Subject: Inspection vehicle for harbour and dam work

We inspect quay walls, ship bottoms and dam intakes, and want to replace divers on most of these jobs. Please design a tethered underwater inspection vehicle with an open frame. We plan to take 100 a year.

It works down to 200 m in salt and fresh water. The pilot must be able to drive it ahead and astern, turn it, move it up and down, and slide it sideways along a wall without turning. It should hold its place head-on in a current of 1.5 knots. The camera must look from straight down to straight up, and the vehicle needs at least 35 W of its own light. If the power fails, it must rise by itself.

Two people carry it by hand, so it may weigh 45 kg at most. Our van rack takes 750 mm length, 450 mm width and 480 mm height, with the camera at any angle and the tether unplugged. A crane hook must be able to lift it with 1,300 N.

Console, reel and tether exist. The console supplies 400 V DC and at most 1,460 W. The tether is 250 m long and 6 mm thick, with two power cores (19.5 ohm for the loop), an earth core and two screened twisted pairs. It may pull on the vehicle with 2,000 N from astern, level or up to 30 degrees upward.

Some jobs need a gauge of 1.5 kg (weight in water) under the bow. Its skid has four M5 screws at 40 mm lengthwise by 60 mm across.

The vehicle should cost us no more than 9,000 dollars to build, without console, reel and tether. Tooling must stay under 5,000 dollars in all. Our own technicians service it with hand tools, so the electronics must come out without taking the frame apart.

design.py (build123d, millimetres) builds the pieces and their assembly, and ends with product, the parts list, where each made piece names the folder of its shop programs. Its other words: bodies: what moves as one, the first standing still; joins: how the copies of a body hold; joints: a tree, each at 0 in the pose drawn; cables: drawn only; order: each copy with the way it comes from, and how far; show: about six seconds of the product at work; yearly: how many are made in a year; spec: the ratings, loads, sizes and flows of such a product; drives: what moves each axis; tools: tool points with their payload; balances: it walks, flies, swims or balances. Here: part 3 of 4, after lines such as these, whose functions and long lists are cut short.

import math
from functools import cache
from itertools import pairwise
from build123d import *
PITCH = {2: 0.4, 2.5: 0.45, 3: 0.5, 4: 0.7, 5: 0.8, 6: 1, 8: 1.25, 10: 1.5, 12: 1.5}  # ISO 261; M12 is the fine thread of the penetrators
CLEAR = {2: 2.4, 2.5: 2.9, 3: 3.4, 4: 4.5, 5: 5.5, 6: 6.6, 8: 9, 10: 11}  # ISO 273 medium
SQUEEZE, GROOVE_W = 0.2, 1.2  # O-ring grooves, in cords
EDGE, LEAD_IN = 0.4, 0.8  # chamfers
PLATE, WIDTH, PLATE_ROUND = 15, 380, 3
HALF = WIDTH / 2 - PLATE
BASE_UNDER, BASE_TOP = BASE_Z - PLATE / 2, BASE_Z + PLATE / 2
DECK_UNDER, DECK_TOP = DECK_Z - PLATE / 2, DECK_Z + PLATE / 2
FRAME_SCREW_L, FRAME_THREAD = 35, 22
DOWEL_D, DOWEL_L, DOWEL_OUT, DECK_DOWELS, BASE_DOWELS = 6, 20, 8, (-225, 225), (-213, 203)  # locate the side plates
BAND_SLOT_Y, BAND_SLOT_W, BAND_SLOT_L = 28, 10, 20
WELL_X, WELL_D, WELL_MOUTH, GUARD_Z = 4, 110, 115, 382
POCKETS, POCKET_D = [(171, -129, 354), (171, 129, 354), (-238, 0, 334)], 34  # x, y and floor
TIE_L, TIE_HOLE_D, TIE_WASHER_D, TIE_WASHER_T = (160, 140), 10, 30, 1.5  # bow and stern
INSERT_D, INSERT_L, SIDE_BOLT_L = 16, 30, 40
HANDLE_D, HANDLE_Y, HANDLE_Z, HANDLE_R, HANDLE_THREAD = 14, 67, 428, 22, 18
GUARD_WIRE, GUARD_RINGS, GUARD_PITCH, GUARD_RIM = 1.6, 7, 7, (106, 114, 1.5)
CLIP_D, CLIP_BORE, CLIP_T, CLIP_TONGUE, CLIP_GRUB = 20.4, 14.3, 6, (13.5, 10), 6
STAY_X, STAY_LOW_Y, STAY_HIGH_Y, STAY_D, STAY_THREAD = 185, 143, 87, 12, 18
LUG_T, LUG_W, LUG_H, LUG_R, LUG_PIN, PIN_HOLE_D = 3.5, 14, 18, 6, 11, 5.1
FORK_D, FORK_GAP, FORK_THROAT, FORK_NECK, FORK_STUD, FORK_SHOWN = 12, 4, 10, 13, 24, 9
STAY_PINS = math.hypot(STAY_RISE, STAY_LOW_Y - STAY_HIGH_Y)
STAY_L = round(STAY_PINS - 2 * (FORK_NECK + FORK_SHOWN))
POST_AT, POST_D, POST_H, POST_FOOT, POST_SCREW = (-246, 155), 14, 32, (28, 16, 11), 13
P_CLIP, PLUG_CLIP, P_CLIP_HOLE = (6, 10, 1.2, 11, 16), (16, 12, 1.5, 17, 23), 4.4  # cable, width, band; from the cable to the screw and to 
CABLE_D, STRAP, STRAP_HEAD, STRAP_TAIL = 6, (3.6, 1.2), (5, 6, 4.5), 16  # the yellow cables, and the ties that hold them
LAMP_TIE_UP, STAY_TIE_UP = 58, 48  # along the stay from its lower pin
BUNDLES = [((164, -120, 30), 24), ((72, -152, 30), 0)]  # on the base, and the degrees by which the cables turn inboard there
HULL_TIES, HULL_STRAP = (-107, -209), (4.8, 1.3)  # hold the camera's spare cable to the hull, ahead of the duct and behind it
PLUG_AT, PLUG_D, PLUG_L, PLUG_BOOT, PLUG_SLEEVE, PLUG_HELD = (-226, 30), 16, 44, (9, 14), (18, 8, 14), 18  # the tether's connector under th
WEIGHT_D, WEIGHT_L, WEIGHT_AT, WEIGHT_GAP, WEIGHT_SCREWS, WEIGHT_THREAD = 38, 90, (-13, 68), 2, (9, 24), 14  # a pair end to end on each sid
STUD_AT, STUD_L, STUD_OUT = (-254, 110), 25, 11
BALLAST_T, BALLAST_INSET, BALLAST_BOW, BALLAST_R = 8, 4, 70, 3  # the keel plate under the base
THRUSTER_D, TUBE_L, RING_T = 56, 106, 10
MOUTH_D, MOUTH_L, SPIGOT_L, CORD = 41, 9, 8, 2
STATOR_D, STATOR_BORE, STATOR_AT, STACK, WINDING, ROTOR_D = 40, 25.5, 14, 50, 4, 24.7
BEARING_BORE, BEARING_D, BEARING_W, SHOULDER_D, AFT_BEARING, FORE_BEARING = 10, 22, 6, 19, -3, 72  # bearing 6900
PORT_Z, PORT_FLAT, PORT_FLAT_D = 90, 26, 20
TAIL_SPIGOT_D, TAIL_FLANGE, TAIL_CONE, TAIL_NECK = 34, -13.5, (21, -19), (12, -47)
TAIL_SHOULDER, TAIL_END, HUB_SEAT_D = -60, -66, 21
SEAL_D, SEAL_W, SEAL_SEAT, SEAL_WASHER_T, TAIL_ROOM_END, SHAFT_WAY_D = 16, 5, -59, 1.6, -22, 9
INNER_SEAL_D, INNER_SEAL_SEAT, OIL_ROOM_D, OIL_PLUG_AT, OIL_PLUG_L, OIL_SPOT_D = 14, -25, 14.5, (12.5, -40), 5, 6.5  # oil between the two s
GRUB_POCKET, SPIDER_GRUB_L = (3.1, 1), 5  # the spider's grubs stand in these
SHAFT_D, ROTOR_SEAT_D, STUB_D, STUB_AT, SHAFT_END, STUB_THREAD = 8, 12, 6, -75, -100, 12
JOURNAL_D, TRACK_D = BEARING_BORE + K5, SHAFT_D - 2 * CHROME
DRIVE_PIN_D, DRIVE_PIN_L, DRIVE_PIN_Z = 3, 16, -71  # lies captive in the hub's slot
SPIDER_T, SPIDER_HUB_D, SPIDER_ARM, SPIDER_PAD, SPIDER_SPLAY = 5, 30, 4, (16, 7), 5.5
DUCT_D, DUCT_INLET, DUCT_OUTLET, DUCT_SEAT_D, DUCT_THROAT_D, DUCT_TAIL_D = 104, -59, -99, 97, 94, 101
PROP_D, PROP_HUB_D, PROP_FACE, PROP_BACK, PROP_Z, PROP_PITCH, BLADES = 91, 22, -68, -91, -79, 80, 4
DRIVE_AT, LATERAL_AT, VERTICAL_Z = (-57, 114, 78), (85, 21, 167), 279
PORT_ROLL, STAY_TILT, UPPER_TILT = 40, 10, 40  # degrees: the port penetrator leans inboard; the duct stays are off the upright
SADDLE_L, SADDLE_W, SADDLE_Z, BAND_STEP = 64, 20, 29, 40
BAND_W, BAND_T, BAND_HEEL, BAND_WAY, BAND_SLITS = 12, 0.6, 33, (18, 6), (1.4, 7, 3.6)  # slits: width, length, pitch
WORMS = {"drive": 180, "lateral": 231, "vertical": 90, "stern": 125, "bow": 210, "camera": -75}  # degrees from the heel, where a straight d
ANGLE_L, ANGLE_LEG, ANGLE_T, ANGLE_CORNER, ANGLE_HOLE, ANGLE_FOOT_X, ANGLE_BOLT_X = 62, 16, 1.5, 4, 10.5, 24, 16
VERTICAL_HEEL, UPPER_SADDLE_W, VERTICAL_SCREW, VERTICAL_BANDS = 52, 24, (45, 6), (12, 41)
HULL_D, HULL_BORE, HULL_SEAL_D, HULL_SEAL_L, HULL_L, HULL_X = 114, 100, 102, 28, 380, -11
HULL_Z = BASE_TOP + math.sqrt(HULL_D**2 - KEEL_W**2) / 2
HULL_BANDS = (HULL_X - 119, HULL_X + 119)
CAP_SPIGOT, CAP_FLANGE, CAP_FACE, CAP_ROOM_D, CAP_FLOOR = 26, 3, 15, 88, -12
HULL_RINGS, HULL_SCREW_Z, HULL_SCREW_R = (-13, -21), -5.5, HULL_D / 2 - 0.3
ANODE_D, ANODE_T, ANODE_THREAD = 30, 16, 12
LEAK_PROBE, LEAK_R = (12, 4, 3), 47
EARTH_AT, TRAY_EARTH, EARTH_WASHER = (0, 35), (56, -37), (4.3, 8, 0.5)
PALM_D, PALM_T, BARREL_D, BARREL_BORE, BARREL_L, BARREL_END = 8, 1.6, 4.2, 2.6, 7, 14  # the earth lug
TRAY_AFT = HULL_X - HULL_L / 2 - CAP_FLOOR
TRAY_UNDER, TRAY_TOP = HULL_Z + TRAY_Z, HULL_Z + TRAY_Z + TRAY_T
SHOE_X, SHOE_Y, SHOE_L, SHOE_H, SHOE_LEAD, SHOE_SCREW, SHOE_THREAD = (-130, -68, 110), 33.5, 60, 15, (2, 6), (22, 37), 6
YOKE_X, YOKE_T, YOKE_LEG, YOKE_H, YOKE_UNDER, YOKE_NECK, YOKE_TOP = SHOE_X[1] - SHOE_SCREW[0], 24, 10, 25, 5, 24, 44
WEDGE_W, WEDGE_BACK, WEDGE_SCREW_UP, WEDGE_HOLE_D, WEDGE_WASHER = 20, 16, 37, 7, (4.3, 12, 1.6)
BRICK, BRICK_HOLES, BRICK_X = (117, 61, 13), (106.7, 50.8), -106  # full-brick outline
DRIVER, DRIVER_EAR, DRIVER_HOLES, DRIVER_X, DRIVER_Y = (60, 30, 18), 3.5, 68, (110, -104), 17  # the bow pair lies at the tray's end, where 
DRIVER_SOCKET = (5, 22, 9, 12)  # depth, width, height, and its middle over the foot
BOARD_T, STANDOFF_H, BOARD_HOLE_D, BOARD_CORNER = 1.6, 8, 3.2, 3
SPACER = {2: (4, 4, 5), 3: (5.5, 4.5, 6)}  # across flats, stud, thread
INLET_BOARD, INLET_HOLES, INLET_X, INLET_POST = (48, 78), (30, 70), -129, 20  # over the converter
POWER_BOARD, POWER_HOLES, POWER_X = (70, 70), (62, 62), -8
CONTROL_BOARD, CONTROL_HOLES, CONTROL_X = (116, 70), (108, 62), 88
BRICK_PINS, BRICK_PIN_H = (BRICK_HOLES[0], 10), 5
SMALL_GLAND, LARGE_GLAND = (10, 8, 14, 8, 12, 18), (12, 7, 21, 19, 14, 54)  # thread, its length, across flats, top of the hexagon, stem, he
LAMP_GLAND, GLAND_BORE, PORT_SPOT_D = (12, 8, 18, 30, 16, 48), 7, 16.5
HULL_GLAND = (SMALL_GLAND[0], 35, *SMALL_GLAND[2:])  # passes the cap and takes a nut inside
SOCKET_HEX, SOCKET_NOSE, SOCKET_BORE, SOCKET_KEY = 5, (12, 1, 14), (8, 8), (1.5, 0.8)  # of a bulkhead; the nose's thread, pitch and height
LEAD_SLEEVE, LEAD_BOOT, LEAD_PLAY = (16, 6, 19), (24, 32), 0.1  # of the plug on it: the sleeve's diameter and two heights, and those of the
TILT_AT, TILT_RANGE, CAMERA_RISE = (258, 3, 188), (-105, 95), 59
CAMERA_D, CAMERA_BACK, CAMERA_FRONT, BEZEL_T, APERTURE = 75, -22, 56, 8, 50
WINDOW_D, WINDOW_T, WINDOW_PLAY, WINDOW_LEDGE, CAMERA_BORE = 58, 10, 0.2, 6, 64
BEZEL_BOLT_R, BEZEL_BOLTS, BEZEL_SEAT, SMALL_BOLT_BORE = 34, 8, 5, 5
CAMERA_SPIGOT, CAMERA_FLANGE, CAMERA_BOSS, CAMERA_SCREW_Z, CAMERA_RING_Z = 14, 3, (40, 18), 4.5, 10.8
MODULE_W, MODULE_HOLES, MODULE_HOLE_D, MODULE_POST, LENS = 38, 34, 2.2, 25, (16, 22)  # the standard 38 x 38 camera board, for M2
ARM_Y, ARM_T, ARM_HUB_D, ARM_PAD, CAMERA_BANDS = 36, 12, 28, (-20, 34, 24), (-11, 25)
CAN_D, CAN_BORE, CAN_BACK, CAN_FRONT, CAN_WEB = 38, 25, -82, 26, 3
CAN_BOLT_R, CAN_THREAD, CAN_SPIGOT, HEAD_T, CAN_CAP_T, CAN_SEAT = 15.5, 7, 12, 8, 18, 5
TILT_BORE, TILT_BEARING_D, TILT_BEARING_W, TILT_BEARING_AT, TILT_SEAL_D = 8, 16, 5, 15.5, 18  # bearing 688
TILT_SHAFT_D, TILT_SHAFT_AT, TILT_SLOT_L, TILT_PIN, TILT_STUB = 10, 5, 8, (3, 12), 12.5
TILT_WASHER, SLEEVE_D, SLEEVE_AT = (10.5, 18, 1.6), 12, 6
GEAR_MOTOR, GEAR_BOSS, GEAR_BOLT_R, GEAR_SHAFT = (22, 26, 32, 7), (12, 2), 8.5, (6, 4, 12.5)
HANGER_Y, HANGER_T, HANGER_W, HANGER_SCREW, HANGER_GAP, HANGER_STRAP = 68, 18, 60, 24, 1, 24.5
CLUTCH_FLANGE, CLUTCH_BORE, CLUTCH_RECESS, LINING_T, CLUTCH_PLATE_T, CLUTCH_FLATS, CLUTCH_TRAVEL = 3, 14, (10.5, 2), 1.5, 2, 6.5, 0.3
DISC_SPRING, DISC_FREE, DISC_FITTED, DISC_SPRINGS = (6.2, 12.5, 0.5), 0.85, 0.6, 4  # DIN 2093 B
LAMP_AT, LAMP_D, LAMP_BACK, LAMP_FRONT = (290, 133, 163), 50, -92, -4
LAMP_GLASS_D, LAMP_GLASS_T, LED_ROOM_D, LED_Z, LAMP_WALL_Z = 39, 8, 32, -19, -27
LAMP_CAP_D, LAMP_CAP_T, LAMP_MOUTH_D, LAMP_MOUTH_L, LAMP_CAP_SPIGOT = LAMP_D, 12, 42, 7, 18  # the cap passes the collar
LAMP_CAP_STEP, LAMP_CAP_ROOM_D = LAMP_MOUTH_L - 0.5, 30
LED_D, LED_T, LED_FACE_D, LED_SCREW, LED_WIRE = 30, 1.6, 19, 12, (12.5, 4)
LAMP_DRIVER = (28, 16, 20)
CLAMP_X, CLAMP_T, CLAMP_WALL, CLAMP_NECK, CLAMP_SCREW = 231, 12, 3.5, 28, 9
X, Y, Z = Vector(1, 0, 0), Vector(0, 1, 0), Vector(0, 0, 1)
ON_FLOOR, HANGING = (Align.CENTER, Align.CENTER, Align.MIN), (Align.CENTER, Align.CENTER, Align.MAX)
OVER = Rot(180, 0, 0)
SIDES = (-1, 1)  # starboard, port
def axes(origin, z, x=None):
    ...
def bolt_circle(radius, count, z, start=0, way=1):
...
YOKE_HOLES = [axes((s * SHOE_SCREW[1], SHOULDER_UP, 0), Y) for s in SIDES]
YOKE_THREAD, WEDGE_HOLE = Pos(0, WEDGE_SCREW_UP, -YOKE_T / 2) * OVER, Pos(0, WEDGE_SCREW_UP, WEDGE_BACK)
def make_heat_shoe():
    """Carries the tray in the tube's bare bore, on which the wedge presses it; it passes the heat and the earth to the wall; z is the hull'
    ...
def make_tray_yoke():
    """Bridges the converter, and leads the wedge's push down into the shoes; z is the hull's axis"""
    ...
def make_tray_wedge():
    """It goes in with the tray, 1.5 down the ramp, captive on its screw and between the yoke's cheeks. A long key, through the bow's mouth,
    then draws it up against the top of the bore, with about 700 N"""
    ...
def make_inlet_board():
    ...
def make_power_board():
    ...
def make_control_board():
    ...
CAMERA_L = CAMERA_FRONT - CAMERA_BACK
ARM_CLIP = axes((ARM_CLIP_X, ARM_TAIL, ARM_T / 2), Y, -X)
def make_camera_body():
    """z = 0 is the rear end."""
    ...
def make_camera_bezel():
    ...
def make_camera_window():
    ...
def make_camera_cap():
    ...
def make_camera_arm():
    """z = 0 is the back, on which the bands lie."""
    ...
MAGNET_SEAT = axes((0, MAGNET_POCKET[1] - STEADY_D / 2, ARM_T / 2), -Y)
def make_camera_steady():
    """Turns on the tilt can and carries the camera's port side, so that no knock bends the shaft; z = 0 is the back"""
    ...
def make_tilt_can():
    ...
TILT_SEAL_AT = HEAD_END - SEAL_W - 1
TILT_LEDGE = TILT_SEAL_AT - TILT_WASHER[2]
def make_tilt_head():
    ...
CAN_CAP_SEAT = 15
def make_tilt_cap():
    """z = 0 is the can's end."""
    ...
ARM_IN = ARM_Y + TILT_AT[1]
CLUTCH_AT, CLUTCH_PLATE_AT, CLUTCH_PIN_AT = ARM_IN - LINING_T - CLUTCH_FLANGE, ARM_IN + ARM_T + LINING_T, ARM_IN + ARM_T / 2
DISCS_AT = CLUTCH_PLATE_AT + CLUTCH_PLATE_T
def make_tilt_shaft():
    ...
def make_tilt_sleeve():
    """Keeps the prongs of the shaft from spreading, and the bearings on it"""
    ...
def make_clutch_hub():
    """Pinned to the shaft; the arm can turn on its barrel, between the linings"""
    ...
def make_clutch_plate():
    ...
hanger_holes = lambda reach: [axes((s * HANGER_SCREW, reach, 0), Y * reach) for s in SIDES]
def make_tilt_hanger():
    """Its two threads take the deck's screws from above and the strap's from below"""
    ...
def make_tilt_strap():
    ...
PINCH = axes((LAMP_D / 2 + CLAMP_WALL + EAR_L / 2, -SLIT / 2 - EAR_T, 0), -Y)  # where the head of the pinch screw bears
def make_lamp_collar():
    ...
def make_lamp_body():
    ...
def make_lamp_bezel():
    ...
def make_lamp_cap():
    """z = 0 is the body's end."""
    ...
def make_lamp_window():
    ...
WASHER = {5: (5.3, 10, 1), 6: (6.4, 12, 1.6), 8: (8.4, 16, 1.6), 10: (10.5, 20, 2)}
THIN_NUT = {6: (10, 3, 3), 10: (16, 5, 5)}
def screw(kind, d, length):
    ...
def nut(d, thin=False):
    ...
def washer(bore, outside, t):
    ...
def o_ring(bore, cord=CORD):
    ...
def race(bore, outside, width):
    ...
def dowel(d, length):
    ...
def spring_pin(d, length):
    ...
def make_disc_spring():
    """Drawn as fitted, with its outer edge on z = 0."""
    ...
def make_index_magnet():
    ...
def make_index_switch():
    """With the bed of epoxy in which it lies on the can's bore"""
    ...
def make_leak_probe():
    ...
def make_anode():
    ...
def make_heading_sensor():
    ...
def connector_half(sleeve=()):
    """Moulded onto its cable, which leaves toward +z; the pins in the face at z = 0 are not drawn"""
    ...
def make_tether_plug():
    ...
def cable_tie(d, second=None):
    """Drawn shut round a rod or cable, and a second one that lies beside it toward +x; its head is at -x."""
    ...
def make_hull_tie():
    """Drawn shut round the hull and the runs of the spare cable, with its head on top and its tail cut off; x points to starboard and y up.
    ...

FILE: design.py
def lip_seal(d, outside):
    """The open side, toward +z, faces the sea. Drawn as fitted: free, its rim is 0.2 larger and its lip 0.8 smaller"""
    r, h = d / 2, (outside - d) / 2
    shape = [(0.9, 0), (1, 0.1), (1, 0.9), (0.92, 1), (0.74, 1), (0.72, 0.3), (0.42, 0.3), (0.46, 0.9), (0.28, 0.95), (0, 0.76), (0, 0.62), (0.2, 0.3), (0.2, 0)]
    with BuildPart() as part:
        revolve(half_section([(r + a * h, b * SEAL_W) for a, b in shape]), Axis.Z)
    return part.part


def make_motor_stator():
    with BuildPart() as stator:
        r, bore = STATOR_D / 2, STATOR_BORE / 2
        revolve(half_section([(r - 2, -WINDING, 1.5), (r - 2, 0), (r, 0), (r, STACK, -EDGE), (r - 2, STACK), (r - 2, STACK + WINDING, 1.5), (bore + 0.5, STACK + WINDING), (bore, STACK), (bore, 0), (bore + 0.5, -WINDING)]), Axis.Z)
        with PolarLocations(bore, 12):  # slot mouths
            Box(2.4, 1.2, STACK, align=ON_FLOOR, mode=Mode.SUBTRACT)
    return stator.part


def make_motor_rotor():
    with BuildPart() as rotor:
        Cylinder(ROTOR_D / 2, STACK, align=ON_FLOOR)
        Bore(ROTOR_SEAT_D, 0, above=STACK)
        with PolarLocations(ROTOR_D / 2, 8):  # between the magnets
            Box(4, 0.6, STACK, align=ON_FLOOR, mode=Mode.SUBTRACT)
    return rotor.part


def penetrator(size, plugged=False, cap_nut=False):
    """Stainless cable entry. The resin that seals and grips the cable in its bore, and the O-ring in the face at z = 0, are not drawn"""
    d, thread, flats, hexagon, stem, height = size
    with BuildPart() as part:
        with Locations((0, 0, -thread)):
            Cylinder(d / 2, thread, align=ON_FLOOR)
        collar = 4 * (flats > PORT_FLAT_D)
        Cylinder(min(flats, PORT_FLAT_D - 2) / 2, hexagon, align=ON_FLOOR)
        with BuildSketch(Plane.XY.offset(height - 11 if cap_nut else collar)):
            RegularPolygon((stem if cap_nut else flats) / 2 + 0.01, 6, major_radius=False)
        extrude(amount=9 if cap_nut else hexagon - collar)
        if not plugged:
            Cylinder(stem / 2 - 1, height, align=ON_FLOOR)
            Cylinder(stem / 2, (hexagon + height) / 2, align=ON_FLOOR)
            Bore(GLAND_BORE, thread, above=height)
    return part.part


def make_bulkhead():
    """The hull's half of a screwed connector; its contacts, and the O-rings in its mouth and in the face at z = 0, are not drawn"""
    (d, shank, flats, *_), (nose, _, top), (bore, depth) = HULL_GLAND, SOCKET_NOSE, SOCKET_BORE
    with BuildPart() as socket:
        Cylinder(d / 2, shank, align=HANGING)
        with BuildSketch():
            RegularPolygon(flats / 2, 6, major_radius=False)
        extrude(amount=SOCKET_HEX)
        Cylinder(nose / 2, top, align=ON_FLOOR)
        with Locations((0, 0, top)):
            Bore(bore, depth)
        with Locations((0, bore / 2, top)):
            Box(SOCKET_KEY[0], 2 * SOCKET_KEY[1], depth, align=HANGING)
    return socket.part


def make_lead_plug():
    """Moulded onto its cable; z = 0 is the bulkhead's seat. The sleeve, which turns on it, is drawn as one with it"""
    (d, low, high), (root, tip), (nose, _, face), (bore, depth) = LEAD_SLEEVE, LEAD_BOOT, SOCKET_NOSE, SOCKET_BORE
    pin, end = (bore - LEAD_PLAY) / 2, face - depth + 0.5
    with BuildPart() as plug:
        revolve(half_section([
            (0, end), (pin, end, -EDGE), (pin, face), (nose / 2, face), (nose / 2, low), (d / 2, low, -EDGE), (d / 2, high, -LEAD_IN), (nose / 2, high), (nose / 2, root),
            (PLUG_BOOT[0] / 2, tip), (CABLE_D / 2, tip), (CABLE_D / 2, root), (0, root)]), Axis.Z)
        with Locations((0, bore / 2, face)):
            Box(SOCKET_KEY[0] + 2 * LEAD_PLAY, 2 * (SOCKET_KEY[1] + LEAD_PLAY), depth, align=HANGING, mode=Mode.SUBTRACT)
    return plug.part


def band_clamp(d, heel, half, worm, both=False):
    """Worm-drive band round a tube and a flat heel at +x, or at both sides; worm: where its screw sits, in degrees."""
    r = d / 2
    leaves = math.atan2(half, heel) + math.acos(r / math.hypot(half, heel))
    x, y = r * math.cos(leaves), r * math.sin(leaves)
    with BuildPart() as band:
        with BuildSketch() as section:
            with BuildLine():
                ThreePointArc((x, y), (-r, 0), (x, -y))
                Polyline((x, -y), (heel, -half), (heel, half), (x, y))
            make_face()
            if both:
                mirror(about=Plane.YZ)
            inside = section.sketch
            offset(amount=BAND_T)
            add(inside, mode=Mode.SUBTRACT)
        extrude(amount=BAND_W / 2, both=True)
        width, length, pitch = BAND_SLITS
        turns = [k * pitch / r for k in range(int(2 * math.pi * r / pitch))]
        on_tube = lambda a: (abs if both else float)(math.cos(a)) < math.cos(leaves + pitch / r)
        with Locations(*around(r, 0, [math.degrees(a) for a in turns if on_tube(a) and math.cos(a - math.radians(worm)) < math.cos(9 / r)])):
            Box(length, width, 4 * BAND_T, mode=Mode.SUBTRACT)
        with Locations(Rot(0, 0, worm) * axes((r + 4.05, 0, 0), Y, X)):
            Box(8, BAND_W, 13)
            with Locations((-BAND_T, 0)):
                Box(8, BAND_W - 2 * BAND_T, 13 - 2 * BAND_T, mode=Mode.SUBTRACT)
            with Locations((0, 0, 1)):
                Cylinder(2.8, 18)
            with Locations((0, 0, 11)):
                Cylinder(3.5, 5)
                with Locations((0, 0, 2)):
                    Box(8, 1, 2, mode=Mode.SUBTRACT)
    return band.part


def make_fork_end():
    """Rigging fork with an M6 stud; z = 0 is its pin."""
    with BuildPart() as fork:
        with BuildSketch(Plane.YZ):
            with Locations((0, -FORK_D / 2)):
                RectangleRounded(FORK_D - 1, FORK_NECK + FORK_D / 2, 1.5, align=(Align.CENTER, Align.MIN))
        extrude(amount=FORK_D / 2, both=True)
        with BuildSketch(Plane.YZ):
            Circle(FORK_D / 2 - 0.4)
            Rectangle(FORK_D, FORK_NECK, align=(Align.CENTER, Align.MIN))
        extrude(amount=FORK_D / 2, both=True, mode=Mode.INTERSECT)
        with Locations((0, 0, FORK_THROAT)):
            Box(FORK_GAP, FORK_D, 2 * FORK_D, align=HANGING, mode=Mode.SUBTRACT)
        mouth = [(s * (FORK_GAP / 2 + flare), -FORK_D / 2 + rise) for s, flare, rise in ((-1, 1.5, 0), (1, 1.5, 0), (1, 0, 2.5), (-1, 0, 2.5))]
        extrude(Plane.XZ * outline(mouth), FORK_D, both=True, mode=Mode.SUBTRACT)  # lead-in
        with Locations((0, 0, FORK_NECK)):
            Cylinder(3, FORK_STUD, align=ON_FLOOR)
        with Locations(axes((FORK_D / 2, 0, 0), X)):
            Bore(PIN_HOLE_D, FORK_D)
    return fork.part


def p_clip(d, width, t, screw_x, end):
    """Nylon P-clip, without the bend in its upper leg; the cable runs along y"""
    gap = 0.2
    with BuildPart() as clip:
        with BuildSketch(Plane.XZ):
            Rectangle(end, 2 * t + gap, align=(Align.MIN, Align.MIN))
            with Locations((0, d / 2 + t)):
                Circle(d / 2 + t)
                Circle(d / 2, mode=Mode.SUBTRACT)
            with Locations((0, t)):
                Rectangle(end, gap, align=(Align.MIN, Align.MIN), mode=Mode.SUBTRACT)
        extrude(amount=width / 2, both=True)
        with Locations((screw_x, 0)):
            Bore(P_CLIP_HOLE, 0, above=d)
    return clip.part


def make_earth_lug():
    with BuildPart() as lug:
        with BuildSketch():
            Circle(PALM_D / 2)
            Rectangle(BARREL_END - BARREL_L + 1, BARREL_BORE, align=(Align.MIN, Align.CENTER))
            Circle(EARTH_WASHER[0] / 2, mode=Mode.SUBTRACT)
        extrude(amount=PALM_T)
        with Locations(axes((BARREL_END, 0, BARREL_D / 2), X)):
            Cylinder(BARREL_D / 2, BARREL_L, align=HANGING)
            Bore(BARREL_BORE, BARREL_L - 2)
    return lug.part


def make_well_guard():
    inside, outside, t = GUARD_RIM
    with BuildPart() as guard:
        Cylinder(outside / 2, t, align=ON_FLOOR)
        Bore(inside, 0, above=t)
        with Locations((0, 0, t)):
            for i in range(GUARD_RINGS):
                Torus(GUARD_PITCH * (i + 1), GUARD_WIRE / 2)
        for angle in (45, 135):
            with Locations(Pos(0, 0, t + GUARD_WIRE / 3) * Rot(0, 0, angle)):
                Cylinder(GUARD_WIRE / 2 + angle / 1000, outside - 2, rotation=(0, 90, 0))
    return guard.part


def make_converter():
    with BuildPart() as brick:
        Box(*BRICK, align=ON_FLOOR)
        fillet(brick.edges().filter_by(Axis.Z), 2)
        with Locations(*grid(*BRICK_HOLES, BRICK[2])):
            Bore(CLEAR[3], BRICK[2])
        with Locations(*grid(*BRICK_PINS, BRICK[2])):
            Cylinder(1.5, BRICK_PIN_H, align=ON_FLOOR)
    return brick.part


def make_motor_driver():
    with BuildPart() as driver:
        Box(DRIVER_HOLES + 8, DRIVER[1], DRIVER_EAR, align=ON_FLOOR)
        Box(*DRIVER, align=ON_FLOOR)
        with Locations(*[(i * DRIVER_HOLES / 2, 0, DRIVER_EAR) for i in SIDES]):
            Bore(CLEAR[3], DRIVER_EAR)
        depth, width, height, up = DRIVER_SOCKET
        with Locations(*[(i * DRIVER[0] / 2, 0, up) for i in SIDES]):  # keyed sockets: the motor at one end, supply and signals at the other
            Box(2 * depth, width, height, mode=Mode.SUBTRACT)
    return driver.part


def standoff(d, height):
    flats, stud, depth = SPACER[d]
    with BuildPart() as post:
        with BuildSketch():
            RegularPolygon(flats / 2, 6, major_radius=False)
        extrude(amount=height)
        Cylinder(d / 2, stud, align=HANGING)
        with Locations((0, 0, height)):
            Bore(d, depth)
    return post.part


def make_camera_module():
    with BuildPart() as module:
        with BuildSketch():
            RectangleRounded(MODULE_W, MODULE_W, 2)
            with Locations(*grid(MODULE_HOLES, MODULE_HOLES)):
                Circle(MODULE_HOLE_D / 2, mode=Mode.SUBTRACT)
        extrude(amount=BOARD_T)
        Box(LENS[0] + 2, LENS[0] + 2, LENS[1] / 3, align=ON_FLOOR)
        Cylinder(LENS[0] / 2, LENS[1], align=ON_FLOOR)
        with Locations((0, 0, LENS[1])):
            Bore(LENS[0] - 4, 1.5)
        Box(12, 5, 5, align=HANGING)  # socket
    return module.part


def make_tilt_motor():
    d, gearbox, motor, encoder = GEAR_MOTOR
    with BuildPart() as unit:
        Cylinder(d / 2, gearbox, align=HANGING)
        chamfer(unit.edges().filter_by(GeomType.CIRCLE), EDGE)
        Cylinder(d / 2 - 0.3, gearbox + motor, align=HANGING)
        Cylinder(d / 2 - 1, gearbox + motor + encoder, align=HANGING)
        Cylinder(GEAR_BOSS[0] / 2, GEAR_BOSS[1], align=ON_FLOOR)
        Bore(GEAR_SHAFT[0] + 0.1, 4, above=GEAR_BOSS[1])
        with Locations(*bolt_circle(GEAR_BOLT_R, 4, 0, 45)):
            Bore(2.5, 4)
    return unit.part


def make_tilt_motor_shaft():
    d, flats, length = GEAR_SHAFT
    with BuildPart() as shaft:
        with Locations((0, 0, -4)):
            Cylinder(d / 2, length + 4, align=ON_FLOOR)
        with Locations(*[(0, s * (flats + d) / 2, TILT_SHAFT_AT - 1) for s in SIDES]):
            Box(d, d, length, align=ON_FLOOR, mode=Mode.SUBTRACT)
    return shaft.part


def make_led():
    with BuildPart() as led:
        Cylinder(LED_D / 2, LED_T, align=ON_FLOOR)
        Cylinder(LED_FACE_D / 2 - 0.1, LED_T + 1, align=ON_FLOOR)
        with Locations(*bolt_circle(LED_SCREW, 2, LED_T)):
            Bore(CLEAR[2.5], LED_T)
        with Locations((0, LED_WIRE[0], LED_T)):
            Bore(LED_WIRE[1], LED_T)
    return led.part


def make_lamp_driver():
    with BuildPart() as driver:
        Box(*LAMP_DRIVER, align=HANGING)
        fillet(driver.edges().filter_by(Axis.Z), 2)
    return driver.part


# ---------------------------------------------------------------- where every copy lies
each = lambda hosts, places: [host * place for host in hosts for place in places]
along = lambda hosts, *zs: each(hosts, [Pos(0, 0, z) for z in zs])
on_top = lambda spots, z: [Pos(x, y, z) for x, y in spots]
beneath = lambda spots, z: [Pos(x, y, z) * OVER for x, y in spots]

WELL_SADDLES = [axes((WELL_X, 0, VERTICAL_Z), -Z, Y * s) for s in SIDES]
SADDLES = [axes((DRIVE_AT[0], s * DRIVE_AT[1], DRIVE_AT[2]), X, -Z) for s in SIDES] + [axes(LATERAL_AT, -Y, Z), WELL_SADDLES[0]]
THRUSTER_NAMES = ("starboard", "port", "lateral", "vertical")
THRUSTERS = [seat * Rot(0, 0, roll) for seat, roll in zip(SADDLES, (180, 180 + PORT_ROLL, 90, 90))]
DUCTS = [seat * Rot(0, 0, turn) for seat, turn in zip(SADDLES, (STAY_TILT, -STAY_TILT, UPPER_TILT, UPPER_TILT))]
TAILS = [duct * Rot(0, 0, SPIDER_GRUBS[0]) for duct in DUCTS]
HULL = axes((HULL_X, 0, HULL_Z), X, Y)
CAPS = each([HULL], HULL_ENDS)
BOW_PORTS, STERN_PORTS = each(CAPS[:1], HULL_PORTS), each(CAPS[1:], HULL_PORTS)
BOW_ENTRIES = {name: BOW_PORTS[i] for name, i in (("port lamp", 0), ("tilt", 1), ("starboard lamp", 3), ("starboard", 4), ("port", 5))}
STERN_ENTRIES = {name: STERN_PORTS[i] for name, i in (("camera", 0), ("heading", 1), ("tether", 2), ("vertical", 4), ("lateral", 5))}
ENTRIES = BOW_ENTRIES | STERN_ENTRIES
# Each kind of cable has a connector of its own, which fits no other: the cables that take it, and its contacts
CONNECTORS = {
    "Thruster": (THRUSTER_NAMES, "key A, 3 contacts of 15 A and 6 of 1 A, 60 V"), "Lamp": (("starboard lamp", "port lamp"), "key B, 4 contacts, 60 V 3 A"),
    "Tilt": (("tilt",), "key C, 8 contacts, 60 V 1 A"), "Camera": (("camera",), "key D, 4 contacts, 60 V 1 A"), "Heading": (("heading",), "key E, 5 contacts, 60 V 1 A"),
    "Inlet": (("tether",), "key F, 8 contacts, 600 V 5 A"),
}
DEPTH_PORT, VENT_PORT = STERN_PORTS[3], BOW_PORTS[2]
TRAY = Pos(TRAY_AFT, 0, TRAY_UNDER)
BOARD_Z, INLET_Z = TRAY_TOP + STANDOFF_H, TRAY_TOP + INLET_POST
YOKE = axes((YOKE_X, 0, HULL_Z), X, Y)
PROBE = CAPS[1] * Pos(0, -LEAK_R, -CAP_SPIGOT)
TILT = axes(TILT_AT, -Y, X)
TILT_CAP = TILT * Pos(0, 0, CAN_BACK) * Rot(0, 0, -90)
HANGER_AT = axes((TILT_AT[0], HANGER_Y, TILT_AT[2]), Y, -X)
ARM, STEADY = [axes((TILT_AT[0], s * (ARM_Y + ARM_T), TILT_AT[2]), Y * -s, X) for s in SIDES]
INDEX_AT = TILT_AT[1] - ARM_Y - ARM_T / 2
CAMERA = axes((TILT_AT[0] + CAMERA_BACK, 0, TILT_AT[2] + CAMERA_RISE), X, -Z)
LAMPS = [axes((LAMP_AT[0], s * LAMP_AT[1], LAMP_AT[2]), X, Y) for s in SIDES]
COLLARS = [axes((CLAMP_X, s * LAMP_AT[1], LAMP_AT[2]), X * -s, Y * -s) for s in SIDES]
FEET = each([Pos(0, 0, BASE_TOP)], LOW_FEET) + [Pos(0, 0, DECK_UNDER) * f * OVER for f in HIGH_FEET]
PINS = [(f * Pos(0, 0, LUG_PIN)).position for f in FEET]
PIN_AXES = [axes(pin, X * pin.X) for pin in PINS]
FORKS = [axes(pin, PINS[(i + 4) % 8] - pin, X) for i, pin in enumerate(PINS)]
GUARD_CLIPS = [axes((x, y, GUARD_Z + GUARD_RIM[2]), Z, Y * -y) for x, y in HANDLE_LEGS]
EARTHS = [CAPS[1] * EARTH_HOLE, Pos(*TRAY_EARTH, TRAY_TOP), CAPS[0] * EARTH_HOLE]  # stern cap, tray, bow cap
CONNECTOR = axes((*PLUG_AT, DECK_UNDER - PLUG_CLIP[0] / 2 - PLUG_CLIP[2]), X)
LAMP_TIE, STAY_TIE = FORKS[3] * Pos(0, 0, LAMP_TIE_UP) * Rot(0, 0, 90), FORKS[0] * Pos(0, 0, STAY_TIE_UP)
BUNDLE_TIES = [Pos(spot) * Rot(0, 0, turn) * axes((0, 0, 0), X, Y) for spot, turn in BUNDLES]
BALLAST_UNDER = BASE_UNDER - BALLAST_T
POCKET_FLOORS = [Pos(pocket) for pocket in POCKETS]
STAY_END = (STAY_PINS - STAY_L) / 2
STAY_NUT_AT = STAY_END - THIN_NUT[6][2]
SEATED_ANGLES = each([Pos(0, 0, BASE_TOP)], ANGLES)
SADDLE_BOLT_AT = each(SEATED_ANGLES[::3], ANGLE_BOLTS)

AT = {
    "Base plate": [Pos(0, 0, BASE_UNDER)],
    "Deck": [Pos(0, 0, DECK_UNDER)],
    "Starboard plate": [axes((0, -HALF, 0), -Y, X)],
    "Port plate": [axes((0, HALF, 0), -Y, X)],
    "Frame screw": [axes((x, s * WIDTH / 2, z), Y * s) for s in SIDES for x, z in plan(SIDE_SCREWS)],
    "Frame dowel": along(each([Pos(0, 0, BASE_UNDER)], BASE_PINS) + each([Pos(0, 0, DECK_UNDER)], DECK_PINS), DOWEL_OUT - DOWEL_L),
    "Keel plate": [Pos(0, 0, BALLAST_UNDER)],
    "Keel screw": beneath(BALLAST_SUNK[5], BALLAST_UNDER),
    "Float": [Pos(0, 0, DECK_TOP)],
    "Float insert": each([Pos(0, 0, DECK_TOP)], FLOAT_INSERTS),
    "Side washer": along(each([Pos(0, 0, DECK_TOP)], FLOAT_INSERTS), PLATE),
    "Side bolt": along(each([Pos(0, 0, DECK_TOP)], FLOAT_INSERTS), PLATE + WASHER[10][2]),
    "Float washer": POCKET_FLOORS,
    "Bow float bolt": along(POCKET_FLOORS[:2], TIE_WASHER_T),
    "Stern float bolt": along(POCKET_FLOORS[2:], TIE_WASHER_T),
    "Deck washer": beneath(TIES + HANDLE_LEGS, DECK_UNDER),
    "Float nut": beneath(TIES, DECK_UNDER - WASHER[8][2]),
    "Lifting handle": [Pos(WELL_X, 0, DECK_TOP)],
    "Handle bolt": beneath(HANDLE_LEGS, DECK_UNDER - WASHER[8][2]),
    "Well guard": [Pos(WELL_X, 0, GUARD_Z)],
    "Guard clip": GUARD_CLIPS,
    "Clip grub": each(GUARD_CLIPS, [axes((HANDLE_D / 2 + CLIP_GRUB, 0, CLIP_T / 2), X)]),
    "Stay foot": FEET,
    "Foot screw": each(FEET, FOOT_SCREWS),
    "Fork end": FORKS[:4],
    "Left fork end": FORKS[4:],
    "Stay": along(FORKS[:4], STAY_END),
    "Stay nut": along(FORKS[:4], STAY_NUT_AT),
    "Left stay nut": along(FORKS[4:], STAY_NUT_AT),
    "Fork bolt": along(PIN_AXES, FORK_D / 2),
    "Fork nut": each(PIN_AXES, [Pos(0, 0, -FORK_D / 2) * OVER]),
    "Corner post": each([Pos(0, 0, BASE_TOP)], POSTS),
    "Post screw": each([Pos(POST_SCREW, 0, BASE_TOP + POST_FOOT[2])], POSTS),
    "Trim weight": [axes((WEIGHT_AT[0] + i * WEIGHT_OFF, s * WEIGHT_AT[1], BASE_TOP + WEIGHT_D / 2), X * i, -Z) for s in SIDES for i in SIDES],
    "Weight screw": beneath(BALLAST_SUNK[6], BALLAST_UNDER),
    "Weight stud": beneath(DECK_TAPPED[6], DECK_UNDER - STUD_OUT),
    "Tether eye": [EYE],
    "Eye screw": each([EYE], EYE_HOLES),
    "Tether inlet": [CONNECTOR],
    "Tether plug": [CONNECTOR * OVER],
    "Connector clip": [PLUG_HOLDER],
    "Heading sensor": [COMPASS_SEAT],
    "Lamp tie": [LAMP_TIE],
    "Stay tie": [STAY_TIE],
    "Bundle tie": BUNDLE_TIES,
    "Duct tie": [axes((HULL_TIES[0], 0, HULL_Z), -X, -Y)],
    "Fairing tie": [axes((HULL_TIES[1], 0, HULL_Z), -X, -Y)],
    "Cable clip": DECK_CLIPS,
    "Clip screw": each(DECK_CLIPS, [CLIP_SCREW]) + [PLUG_HOLDER * PLUG_SCREW] + COMPASS_SCREWS,
    "Thruster tube": THRUSTERS,
    "Bearing ring": THRUSTERS,
    "Tail cone": TAILS,
    "Nose cone": along(THRUSTERS, TUBE_L),
    "Tube O-ring": along(THRUSTERS, SPIGOT_L / 2, TUBE_L - SPIGOT_L / 2),
    "Tail O-ring": along(THRUSTERS, TAIL_RING_Z),
    "Tail screw": each(TAILS, TAIL_SCREWS),
    "Nose screw": each(THRUSTERS, NOSE_SCREWS),
    "Motor stator": along(THRUSTERS, STATOR_AT),
    "Motor rotor": along(THRUSTERS, STATOR_AT),
    "Propeller shaft": THRUSTERS,
    "Shaft bearing inner": along(THRUSTERS, FORE_BEARING, AFT_BEARING),
    "Shaft bearing outer": along(THRUSTERS, FORE_BEARING, AFT_BEARING),
    "Shaft seal": each(THRUSTERS, [Pos(0, 0, SEAL_SEAT) * OVER]),
    "Inner seal": each(THRUSTERS, [Pos(0, 0, INNER_SEAL_SEAT) * OVER]),
    "Seal washer": along(THRUSTERS, SEAL_SEAT),
    "Oil plug": each(TAILS, [OIL_PORT]),
    "Thruster penetrator": each(THRUSTERS, [TUBE_PORT]),
    "Drive pin": each(THRUSTERS, [axes((-DRIVE_PIN_L / 2, 0, DRIVE_PIN_Z), X)]),
    "Right propeller": THRUSTERS[::3],
    "Left propeller": THRUSTERS[1:3],
    "Propeller washer": each(THRUSTERS, [Pos(0, 0, PROP_BACK) * OVER]),
    "Propeller nut": each(THRUSTERS, [Pos(0, 0, PROP_BACK - WASHER[6][2]) * OVER]),
    "Duct spider": along(DUCTS, TAIL_SHOULDER - SPIDER_T),
    "Spider screw": each(DUCTS, around(GRUB_SEAT_R + SPIDER_GRUB_L, SPIDER_Z, SPIDER_GRUBS)),
    "Duct": DUCTS,
    "Duct screw": each(DUCTS, around(DUCT_D / 2, SPIDER_Z, DUCT_ANGLES)),
    "Drive saddle": SADDLES[:2],
    "Lateral saddle": SADDLES[2:3],
    "Vertical saddle": WELL_SADDLES,
    "Drive band": along(SADDLES[:2], *BANDS),
    "Upper band": along(SADDLES[2:3], *BANDS),
    "Well band": along(SADDLES[3:], *VERTICAL_BANDS),
    "Saddle angle": SEATED_ANGLES,
    "Angle screw": each(SEATED_ANGLES, ANGLE_SCREWS),
    "Saddle bolt": SADDLE_BOLT_AT,
    "Saddle nut": each(SADDLE_BOLT_AT, [Pos(0, 0, -SADDLE_W - 2 * ANGLE_T) * OVER]),
    "Deck screw": on_top(DECK_SUNK[5], DECK_TOP),
    "Well washer": beneath(VERTICAL_SCREWS, DECK_UNDER),
    "Well screw": beneath(VERTICAL_SCREWS, DECK_UNDER - WASHER[5][2]),
    "Hull tube": [HULL],
    "Hull cap": CAPS,
    "Hull O-ring": along(CAPS, *HULL_RINGS),
    "Hull screw": each(CAPS, HULL_SCREWS),
    "Hull fairing": CAPS,
    "Fairing screw": each(CAPS, FAIRING_SCREWS),
    "Hull band": [axes((HULL_BANDS[0], 0, HULL_Z), X, -Z)],
    "Bow hull band": [axes((HULL_BANDS[1], 0, HULL_Z), -X, -Z)],
    "Penetrator": [CAMERA * CAMERA_PORT, TILT_CAP * CAN_PORT],
    **{f"{kind} {half}": [ENTRIES[name] for name in names] for kind, (names, _) in CONNECTORS.items() for half in ("bulkhead", "plug")},
    "Depth sensor": [DEPTH_PORT],
    "Vent plug": [VENT_PORT],
    "Penetrator nut": each(BOW_PORTS + STERN_PORTS, [Pos(0, 0, CAP_FLOOR - CAP_FACE) * OVER]),
    "Anode": along(CAPS, CAP_FACE),
    "Anode screw": along(CAPS, CAP_FACE + ANODE_T),
    "Leak probe": [PROBE],
    "Electronics tray": [TRAY],
    "Tray screw": along(each([TRAY], TRAY_TAB_HOLES), EARTH_WASHER[2]),
    "Heat shoe": [axes((x, 0, HULL_Z), X * s, Y * s) for x in SHOE_X for s in SIDES],
    "Shoe screw": on_top([spot for spot in SHOE_SCREWS if spot[0] != YOKE_X], TRAY_TOP),
    "Tray yoke": [YOKE],
    "Yoke screw": each([YOKE], YOKE_HOLES),
    "Tray wedge": [YOKE],
    "Wedge washer": [YOKE * WEDGE_HOLE],
    "Wedge screw": along([YOKE * WEDGE_HOLE], WEDGE_WASHER[2]),
    "Earth washer": EARTHS + each([TRAY], TRAY_TAB_HOLES),
    "Earth lug": along(EARTHS, EARTH_WASHER[2]),
    "Earth screw": along(EARTHS, EARTH_WASHER[2] + PALM_T),
    "Converter": [Pos(BRICK_X, 0, TRAY_TOP)],
    "Converter screw": on_top(plan(BRICK_SCREWS), TRAY_TOP + BRICK[2]),

    "Motor driver": beneath(plan(DRIVERS), TRAY_UNDER),
    "Driver screw": beneath(plan(DRIVER_SCREWS), TRAY_UNDER - DRIVER_EAR),
    "Board standoff": on_top(plan(BOARD_POSTS), TRAY_TOP),
    "Inlet standoff": on_top(plan(INLET_POSTS), TRAY_TOP),
    "Inlet board": [Pos(INLET_X, 0, INLET_Z)],
    "Power board": [Pos(POWER_X, 0, BOARD_Z)],
    "Control board": [Pos(CONTROL_X, 0, BOARD_Z)],
    "Board screw": on_top(plan(BOARD_POSTS), BOARD_Z + BOARD_T) + on_top(plan(INLET_POSTS), INLET_Z + BOARD_T),
    "Camera body": [CAMERA],
    "Camera window": along([CAMERA], CAMERA_L),
    "Window O-ring": along([CAMERA], CAMERA_L - CORD * GROOVE_W / 2),
    "Camera bezel": along([CAMERA], CAMERA_L),
    "Bezel screw": each(along([CAMERA], CAMERA_L + BEZEL_SEAT), BEZEL_HOLES),
    "Camera cap": [CAMERA],
    "Camera O-ring": along([CAMERA], CAMERA_RING_Z),
    "Camera screw": each([CAMERA], CAMERA_SCREWS),
    "Module standoff": each([CAMERA], MODULE_POSTS),
    "Camera module": along([CAMERA], CAMERA_SPIGOT + MODULE_POST),
    "Module screw": along(each([CAMERA], MODULE_POSTS), MODULE_POST + BOARD_T),
    "Camera arm": [ARM],
    "Arm clip": [ARM * ARM_CLIP],
    "Arm clip screw": [ARM * ARM_CLIP * CLIP_SCREW],
    "Camera steady": [STEADY],
    "Index magnet": [STEADY * MAGNET_SEAT],
    "Index switch": along([TILT], INDEX_AT),
    "Camera band": [axes((TILT_AT[0] + x, 0, TILT_AT[2] + CAMERA_RISE), X, -Y) for x in CAMERA_BANDS],
    "Tilt can": [TILT],
    "Tilt head": [TILT],
    "Tilt cap": [TILT_CAP],
    "Tilt O-ring": along([TILT], CAN_FRONT - CAN_SPIGOT / 2, CAN_BACK + SPIGOT_L / 2),
    "Head screw": each([TILT], can_bolts(CAN_FRONT + CAN_SEAT, 1)),
    "Tilt cap screw": each([TILT_CAP], can_bolts(-CAN_CAP_SEAT, -1)),
    "Tilt motor": [TILT],
    "Tilt motor shaft": [TILT],
    "Motor screw": each([TILT], GEAR_BOLTS),
    "Tilt shaft": [TILT],
    "Tilt bearing inner": along([TILT], TILT_BEARING_AT, TILT_BEARING_AT + TILT_BEARING_W),
    "Tilt bearing outer": along([TILT], TILT_BEARING_AT, TILT_BEARING_AT + TILT_BEARING_W),
    "Tilt sleeve": [TILT],
    "Tilt washer": along([TILT], TILT_LEDGE),
    "Tilt seal": along([TILT], TILT_SEAL_AT),
    "Arm pin": [TILT * axes((-TILT_PIN[1] / 2, 0, CLUTCH_PIN_AT), X)],
    "Clutch hub": [TILT],
    "Clutch lining": along([TILT], ARM_IN - LINING_T, ARM_IN + ARM_T),
    "Clutch plate": along([TILT], CLUTCH_PLATE_AT),
    "Clutch spring": [TILT * Pos(0, 0, DISCS_AT + (k + k % 2) * DISC_FITTED) * Rot(180 * (k % 2), 0, 0) for k in range(DISC_SPRINGS)],
    "Clutch washer": along([TILT], DISCS_AT + DISC_SPRINGS * DISC_FITTED),
    "Clutch nut": along([TILT], DISCS_AT + DISC_SPRINGS * DISC_FITTED + WASHER[6][2]),
    "Tilt hanger": [HANGER_AT],
    "Tilt strap": [HANGER_AT],
    "Strap screw": each([HANGER_AT], hanger_holes(-HANGER_STRAP)),
    "Pinch screw": each(COLLARS, [PINCH]),
    "Lamp collar": COLLARS,
    "Collar screw": on_top(CLAMP_SCREWS, DECK_TOP),
    "Lamp body": LAMPS,
    "Lamp bezel": LAMPS,
    "Lamp window": along(LAMPS, LAMP_FRONT),
    "Lamp window O-ring": along(LAMPS, LAMP_FRONT - CORD * GROOVE_W / 2),
    "Lamp cap": along(LAMPS, LAMP_BACK),
    "Lamp O-ring": along(LAMPS, LAMP_BACK + LAMP_CAP_STEP / 2),
    "LED": along(LAMPS, LED_Z),
    "LED screw": along(each(LAMPS, LED_SCREWS), LED_T),
    "Lamp driver": along(LAMPS, LAMP_WALL_Z),
    "Lamp penetrator": each(LAMPS, [Pos(0, 0, LAMP_BACK - LAMP_CAP_T) * OVER]),
}

SCREWS = {
    "Frame screw": ("ISO10642", 5, FRAME_SCREW_L), "Side bolt": ("ISO4762", 10, SIDE_BOLT_L), "Handle bolt": ("ISO4762", 8, 30),
    "Bow float bolt": ("ISO4762", 8, TIE_L[0]), "Stern float bolt": ("ISO4762", 8, TIE_L[1]),
    "Foot screw": ("ISO7380", 4, 16), "Fork bolt": ("ISO4762", 5, 20), "Post screw": ("ISO7380", 4, 25), "Weight screw": ("ISO10642", 6, 35), "Eye screw": ("ISO10642", 6, 30),
    "Clip grub": ("ISO4026", 3, CLIP_GRUB), "Clip screw": ("ISO7380", 4, 16), "Arm clip screw": ("ISO7380", 4, 10), "Shoe screw": ("ISO4762", 3, 10), "Earth screw": ("ISO4762", 4, 8),
    "Tail screw": ("ISO4762", 3, 20), "Nose screw": ("ISO4762", 3, 12), "Spider screw": ("ISO4026", 3, SPIDER_GRUB_L), "Duct screw": ("ISO7380", 2.5, 10),
    "Angle screw": ("ISO7380", 4, 16), "Saddle bolt": ("ISO7380", 4, 30), "Deck screw": ("ISO10642", 5, 25), "Well screw": ("ISO4762", 5, FRAME_SCREW_L),
    "Hull screw": ("ISO10642", 4, 12), "Fairing screw": ("ISO10642", 3, 10), "Tray screw": ("ISO4762", 4, 12), "Converter screw": ("ISO4762", 3, 18),
    "Driver screw": ("ISO4762", 3, 8), "Board screw": ("ISO7380", 3, 6), "Bezel screw": ("ISO4762", 2.5, 10), "Camera screw": ("ISO10642", 3, 10),
    "Head screw": ("ISO4762", 2.5, 10), "Tilt cap screw": ("ISO4762", 2.5, 20), "Motor screw": ("ISO4762", 2.5, 6), "Pinch screw": ("ISO4762", 4, 20),
    "Collar screw": ("ISO10642", 4, 25), "LED screw": ("ISO7380", 2.5, 6), "Keel screw": ("ISO10642", 5, 16), "Weight stud": ("ISO4026", 6, STUD_L),
    "Anode screw": ("ISO4762", 6, 25), "Yoke screw": ("ISO4762", 3, 35), "Wedge screw": ("ISO4762", 4, 30), "Module screw": ("ISO4762", 2, 5), "Strap screw": ("ISO4762", 5, 35),
}
NUTS = {"Float nut": 8, "Fork nut": 5, "Saddle nut": 4, "Propeller nut": 6, "Clutch nut": 6}
WASHERS = {"Side washer": 10, "Deck washer": 8, "Propeller washer": 6, "Seal washer": 8, "Well washer": 5, "Clutch washer": 6}
O_RINGS = {
    "Tube O-ring": (MOUTH_D - 2 * CORD, CORD), "Tail O-ring": (TAIL_SPIGOT_D - 2 * CORD, CORD), "Hull O-ring": (HULL_SEAL_D - 2 * CORD, CORD),
    "Window O-ring": (WINDOW_D, CORD), "Camera O-ring": (CAMERA_BORE - 2 * CORD, CORD), "Tilt O-ring": (CAN_BORE - 2 * CORD, CORD),
    "Lamp window O-ring": (LAMP_GLASS_D, CORD), "Lamp O-ring": (LAMP_MOUTH_D - 2 * CORD, CORD),
}

if __name__ == "__main__":
    placed = lambda name, shape: [place * shape for place in AT[name]]
    screws = lambda name: placed(name, screw(*SCREWS[name]))
    nuts = lambda name: placed(name, nut(NUTS[name]))
    washers = lambda name: placed(name, washer(*WASHER[WASHERS[name]]))
    rings = lambda name: placed(name, o_ring(*O_RINGS[name]))
    assembly = Compound(children=[
        *placed("Base plate", make_base_plate()),  # Base plate
        *placed("Deck", make_deck()),  # Deck
        *placed("Starboard plate", make_starboard_plate()),  # Starboard plate
        *placed("Port plate", make_port_plate()),  # Port plate
        *screws("Frame screw"),  # Frame screw
        *placed("Frame dowel", dowel(DOWEL_D, DOWEL_L)),  # Frame dowel
        *placed("Keel plate", make_keel_plate()),  # Keel plate
        *screws("Keel screw"),  # Keel screw
        *placed("Float", make_float()),  # Float
        *placed("Float insert", make_float_insert()),  # Float insert
        *washers("Side washer"),  # Side washer
        *screws("Side bolt"),  # Side bolt
        *placed("Float washer", washer(WASHER[8][0], TIE_WASHER_D, TIE_WASHER_T)),  # Float washer
        *screws("Bow float bolt"),  # Bow float bolt
        *screws("Stern float bolt"),  # Stern float bolt
        *washers("Deck washer"),  # Deck washer
        *nuts("Float nut"),  # Float nut
        *placed("Lifting handle", make_lifting_handle()),  # Lifting handle
        *screws("Handle bolt"),  # Handle bolt
        *placed("Well guard", make_well_guard()),  # Well guard
        *placed("Guard clip", make_guard_clip()),  # Guard clip
        *screws("Clip grub"),  # Clip grub
        *placed("Stay foot", make_stay_foot()),  # Stay foot
        *screws("Foot screw"),  # Foot screw
        *placed("Fork end", make_fork_end()),  # Fork end
        *placed("Left fork end", make_fork_end()),  # Left fork end
        *placed("Stay", make_stay()),  # Stay
        *placed("Stay nut", nut(6, thin=True)),  # Stay nut
        *placed("Left stay nut", nut(6, thin=True)),  # Left stay nut
        *screws("Fork bolt"),  # Fork bolt
        *nuts("Fork nut"),  # Fork nut
        *placed("Corner post", make_corner_post()),  # Corner post
        *screws("Post screw"),  # Post screw
        *placed("Trim weight", make_trim_weight()),  # Trim weight
        *screws("Weight screw"),  # Weight screw
        *screws("Weight stud"),  # Weight stud
        *placed("Tether eye", make_tether_eye()),  # Tether eye
        *screws("Eye screw"),  # Eye screw
        *placed("Tether inlet", connector_half()),  # Tether inlet
        *placed("Tether plug", make_tether_plug()),  # Tether plug
        *placed("Connector clip", p_clip(*PLUG_CLIP)),  # Connector clip
        *placed("Heading sensor", make_heading_sensor()),  # Heading sensor
        *placed("Lamp tie", cable_tie(STAY_D, CABLE_D)),  # Lamp tie
        *placed("Stay tie", cable_tie(STAY_D)),  # Stay tie
        *placed("Bundle tie", cable_tie(CABLE_D, CABLE_D)),  # Bundle tie
        *placed("Duct tie", make_hull_tie()),  # Duct tie
        *placed("Fairing tie", make_hull_tie()),  # Fairing tie
        *placed("Cable clip", p_clip(*P_CLIP)),  # Cable clip
        *screws("Clip screw"),  # Clip screw
        *placed("Thruster tube", make_thruster_tube()),  # Thruster tube
        *placed("Bearing ring", make_bearing_ring()),  # Bearing ring
        *placed("Tail cone", make_tail_cone()),  # Tail cone
        *placed("Nose cone", make_nose_cone()),  # Nose cone
        *rings("Tube O-ring"),  # Tube O-ring
        *rings("Tail O-ring"),  # Tail O-ring
        *screws("Tail screw"),  # Tail screw
        *screws("Nose screw"),  # Nose screw
        *placed("Motor stator", make_motor_stator()),  # Motor stator
        *placed("Motor rotor", make_motor_rotor()),  # Motor rotor
        *placed("Propeller shaft", make_propeller_shaft()),  # Propeller shaft
        *placed("Shaft bearing inner", race(BEARING_BORE, 13.8, BEARING_W)),  # Shaft bearing inner
        *placed("Shaft bearing outer", race(14.4, BEARING_D, BEARING_W)),  # Shaft bearing outer
        *placed("Shaft seal", lip_seal(TRACK_D, SEAL_D)),  # Shaft seal
        *placed("Inner seal", lip_seal(TRACK_D, INNER_SEAL_D)),  # Inner seal
        *washers("Seal washer"),  # Seal washer
        *placed("Oil plug", screw("ISO7380", 3, OIL_PLUG_L)),  # Oil plug
        *placed("Thruster penetrator", penetrator(LARGE_GLAND)),  # Thruster penetrator
        *placed("Drive pin", dowel(DRIVE_PIN_D, DRIVE_PIN_L)),  # Drive pin
        *placed("Right propeller", make_right_propeller()),  # Right propeller
        *placed("Left propeller", make_left_propeller()),  # Left propeller
        *washers("Propeller washer"),  # Propeller washer
        *nuts("Propeller nut"),  # Propeller nut
        *placed("Duct spider", make_duct_spider()),  # Duct spider
        *screws("Spider screw"),  # Spider screw
        *placed("Duct", make_duct()),  # Duct
        *screws("Duct screw"),  # Duct screw
        *placed("Drive saddle", make_drive_saddle()),  # Drive saddle
        *placed("Lateral saddle", make_lateral_saddle()),  # Lateral saddle
        *placed("Vertical saddle", make_vertical_saddle()),  # Vertical saddle
        *placed("Drive band", band_clamp(THRUSTER_D, BAND_HEEL, SADDLE_W / 2, WORMS["drive"])),  # Drive band
        *placed("Upper band", band_clamp(THRUSTER_D, BAND_HEEL, UPPER_SADDLE_W / 2, WORMS["lateral"])),  # Upper band
        *placed("Well band", band_clamp(THRUSTER_D, BAND_HEEL, UPPER_SADDLE_W / 2, WORMS["vertical"], both=True)),  # Well band
        *placed("Saddle angle", make_saddle_angle()),  # Saddle angle
        *screws("Angle screw"),  # Angle screw
        *screws("Saddle bolt"),  # Saddle bolt
        *nuts("Saddle nut"),  # Saddle nut
        *screws("Deck screw"),  # Deck screw
        *washers("Well washer"),  # Well washer
        *screws("Well screw"),  # Well screw
        *placed("Hull tube", make_hull_tube()),  # Hull tube
        *placed("Hull cap", make_hull_cap()),  # Hull cap
        *rings("Hull O-ring"),  # Hull O-ring
        *screws("Hull screw"),  # Hull screw
        *placed("Hull fairing", make_hull_fairing()),  # Hull fairing
        *screws("Fairing screw"),  # Fairing screw
        *placed("Hull band", band_clamp(HULL_D, HULL_Z - BASE_UNDER, BAND_SLOT_Y, WORMS["stern"])),  # Hull band
        *placed("Bow hull band", band_clamp(HULL_D, HULL_Z - BASE_UNDER, BAND_SLOT_Y, WORMS["bow"])),  # Bow hull band
        *placed("Penetrator", penetrator(SMALL_GLAND)),  # Penetrator
        *placed("Thruster bulkhead", make_bulkhead()),  # Thruster bulkhead
        *placed("Thruster plug", make_lead_plug()),  # Thruster plug
        *placed("Lamp bulkhead", make_bulkhead()),  # Lamp bulkhead
        *placed("Lamp plug", make_lead_plug()),  # Lamp plug
        *placed("Tilt bulkhead", make_bulkhead()),  # Tilt bulkhead
        *placed("Tilt plug", make_lead_plug()),  # Tilt plug
        *placed("Camera bulkhead", make_bulkhead()),  # Camera bulkhead
        *placed("Camera plug", make_lead_plug()),  # Camera plug
        *placed("Heading bulkhead", make_bulkhead()),  # Heading bulkhead
        *placed("Heading plug", make_lead_plug()),  # Heading plug
        *placed("Inlet bulkhead", make_bulkhead()),  # Inlet bulkhead
        *placed("Inlet plug", make_lead_plug()),  # Inlet plug
        *placed("Depth sensor", penetrator(HULL_GLAND, plugged=True)),  # Depth sensor
        *placed("Vent plug", penetrator(HULL_GLAND, plugged=True)),  # Vent plug
        *placed("Penetrator nut", nut(10, thin=True)),  # Penetrator nut
        *placed("Anode", make_anode()),  # Anode
        *screws("Anode screw"),  # Anode screw
        *placed("Leak probe", make_leak_probe()),  # Leak probe
        *placed("Electronics tray", make_electronics_tray()),  # Electronics tray
        *screws("Tray screw"),  # Tray screw
        *placed("Heat shoe", make_heat_shoe()),  # Heat shoe
        *screws("Shoe screw"),  # Shoe screw
        *placed("Tray yoke", make_tray_yoke()),  # Tray yoke
        *screws("Yoke screw"),  # Yoke screw
        *placed("Tray wedge", make_tray_wedge()),  # Tray wedge
        *placed("Wedge washer", washer(*WEDGE_WASHER)),  # Wedge washer
        *screws("Wedge screw"),  # Wedge screw
        *placed("Earth washer", washer(*EARTH_WASHER)),  # Earth washer
        *placed("Earth lug", make_earth_lug()),  # Earth lug
        *screws("Earth screw"),  # Earth screw
        *placed("Converter", make_converter()),  # Converter
        *screws("Converter screw"),  # Converter screw
        *placed("Motor driver", make_motor_driver()),  # Motor driver
        *screws("Driver screw"),  # Driver screw
        *placed("Board standoff", standoff(3, STANDOFF_H)),  # Board standoff
        *placed("Inlet standoff", standoff(3, INLET_POST)),  # Inlet standoff
        *placed("Inlet board", make_inlet_board()),  # Inlet board
        *placed("Power board", make_power_board()),  # Power board
        *placed("Control board", make_control_board()),  # Control board
        *screws("Board screw"),  # Board screw
        *placed("Camera body", make_camera_body()),  # Camera body
        *placed("Camera window", make_camera_window()),  # Camera window
        *rings("Window O-ring"),  # Window O-ring
        *placed("Camera bezel", make_camera_bezel()),  # Camera bezel
        *screws("Bezel screw"),  # Bezel screw
        *placed("Camera cap", make_camera_cap()),  # Camera cap
        *rings("Camera O-ring"),  # Camera O-ring
        *screws("Camera screw"),  # Camera screw
        *placed("Module standoff", standoff(2, MODULE_POST)),  # Module standoff
        *placed("Camera module", make_camera_module()),  # Camera module
        *screws("Module screw"),  # Module screw
        *placed("Camera arm", make_camera_arm()),  # Camera arm
        *placed("Arm clip", p_clip(*P_CLIP)),  # Arm clip
        *screws("Arm clip screw"),  # Arm clip screw
        *placed("Camera steady", make_camera_steady()),  # Camera steady
        *placed("Index magnet", make_index_magnet()),  # Index magnet
        *placed("Index switch", make_index_switch()),  # Index switch
        *placed("Camera band", band_clamp(CAMERA_D, ARM_Y + ARM_T, ARM_PAD[2] / 2, WORMS["camera"], both=True)),  # Camera band
        *placed("Tilt can", make_tilt_can()),  # Tilt can
        *placed("Tilt head", make_tilt_head()),  # Tilt head
        *placed("Tilt cap", make_tilt_cap()),  # Tilt cap
        *rings("Tilt O-ring"),  # Tilt O-ring
        *screws("Head screw"),  # Head screw
        *screws("Tilt cap screw"),  # Tilt cap screw
        *placed("Tilt motor", make_tilt_motor()),  # Tilt motor
        *placed("Tilt motor shaft", make_tilt_motor_shaft()),  # Tilt motor shaft
        *screws("Motor screw"),  # Motor screw
        *placed("Tilt shaft", make_tilt_shaft()),  # Tilt shaft
        *placed("Tilt bearing inner", race(TILT_BORE, 10.6, TILT_BEARING_W)),  # Tilt bearing inner
        *placed("Tilt bearing outer", race(11, TILT_BEARING_D, TILT_BEARING_W)),  # Tilt bearing outer
        *placed("Tilt sleeve", make_tilt_sleeve()),  # Tilt sleeve
        *placed("Tilt washer", washer(*TILT_WASHER)),  # Tilt washer
        *placed("Tilt seal", lip_seal(TILT_SHAFT_D, TILT_SEAL_D)),  # Tilt seal
        *placed("Arm pin", spring_pin(*TILT_PIN)),  # Arm pin
        *placed("Clutch hub", make_clutch_hub()),  # Clutch hub
        *placed("Clutch lining", washer(CLUTCH_BORE + 0.2, ARM_HUB_D, LINING_T)),  # Clutch lining
        *placed("Clutch plate", make_clutch_plate()),  # Clutch plate
        *placed("Clutch spring", make_disc_spring()),  # Clutch spring
        *washers("Clutch washer"),  # Clutch washer
        *nuts("Clutch nut"),  # Clutch nut
        *placed("Tilt hanger", make_tilt_hanger()),  # Tilt hanger
        *placed("Tilt strap", make_tilt_strap()),  # Tilt strap
        *screws("Strap screw"),  # Strap screw
        *screws("Pinch screw"),  # Pinch screw
        *placed("Lamp collar", make_lamp_collar()),  # Lamp collar
        *screws("Collar screw"),  # Collar screw
        *placed("Lamp body", make_lamp_body()),  # Lamp body
        *placed("Lamp bezel", make_lamp_bezel()),  # Lamp bezel
        *placed("Lamp window", make_lamp_window()),  # Lamp window
        *rings("Lamp window O-ring"),  # Lamp window O-ring
        *placed("Lamp cap", make_lamp_cap()),  # Lamp cap
        *rings("Lamp O-ring"),  # Lamp O-ring
        *placed("LED", make_led()),  # LED
        *screws("LED screw"),  # LED screw
        *placed("Lamp driver", make_lamp_driver()),  # Lamp driver
        *placed("Lamp penetrator", penetrator(LAMP_GLAND, cap_nut=True)),  # Lamp penetrator
    ])

# ---------------------------------------------------------------- the product
ALU, SHEET_ALU, STAINLESS, POLY = "aluminium 6061-T6", "aluminium 5052-H32", "stainless steel 316", "HDPE"
WHITE, YELLOW, OLIVE, BLACK, BRIGHT = "#f4f3f2 plastic", "#f7ad08 paint", "#3c3b31 anodised aluminium", "#1d1e20 anodised aluminium", "stainless steel"
MOTOR = "frameless brushless motor 40 x 50, 48 V 250 W, 0.7 N m at 3400 rpm, Hall sensors, thermal protector"
GEARED = "planetary gear motor 22 mm, 256:1, 12 V 3 W, 10 rpm, 1 N m, backlash under 1 degree, encoder"
WET_PLUG = "wet-mate inline connector, 8 pins, 600 V 5 A, 16 across, with locking sleeve and moulded boots, 60 bar"


def thread(male, d, start, end, pitch=None, at=(0, 0)):
    return {"male": male, "d": d, "pitch": pitch or PITCH[d], "from": [*at, start], "to": [*at, end]}


MADE = {
    (POLY, WHITE): ["Base plate", "Deck", "Starboard plate", "Port plate", "Corner post", "Drive saddle", "Lateral saddle", "Vertical saddle"],
    ("foam", YELLOW): ["Float"],
    (STAINLESS, BRIGHT): ["Float insert", "Propeller shaft", "Tilt shaft", "Tilt sleeve", "Tether eye", "Keel plate", "Clutch hub", "Clutch plate"],
    (STAINLESS, YELLOW): ["Lifting handle", "Saddle angle", "Trim weight", "Stay"],
    (ALU, YELLOW): ["Stay foot", "Lamp collar", "Guard clip"],
    (ALU, OLIVE): ["Thruster tube", "Bearing ring", "Tail cone", "Nose cone", "Camera body", "Camera bezel", "Camera cap", "Camera arm", "Tilt can", "Tilt head", "Tilt cap",
                   "Tilt hanger", "Tilt strap", "Lamp body", "Lamp bezel", "Lamp cap"],
    (ALU, BLACK): ["Hull tube", "Hull cap", "Duct spider"],
    (ALU, "aluminium"): ["Heat shoe", "Tray yoke", "Tray wedge"],
    (SHEET_ALU, "aluminium"): ["Electronics tray"],
    ("acetal (POM)", "#1a1a1c plastic"): ["Duct", "Hull fairing", "Camera steady"],
    ("PA12", YELLOW): ["Right propeller", "Left propeller"],
    ("acrylic", "clear"): ["Camera window", "Lamp window"],
    ("FR4", "green plastic"): ["Inlet board", "Power board", "Control board"],
}
pieces = {name: {"folder": name.lower().replace(" ", "_"), "material": material, "finish": finish} for (material, finish), names in MADE.items() for name in names}
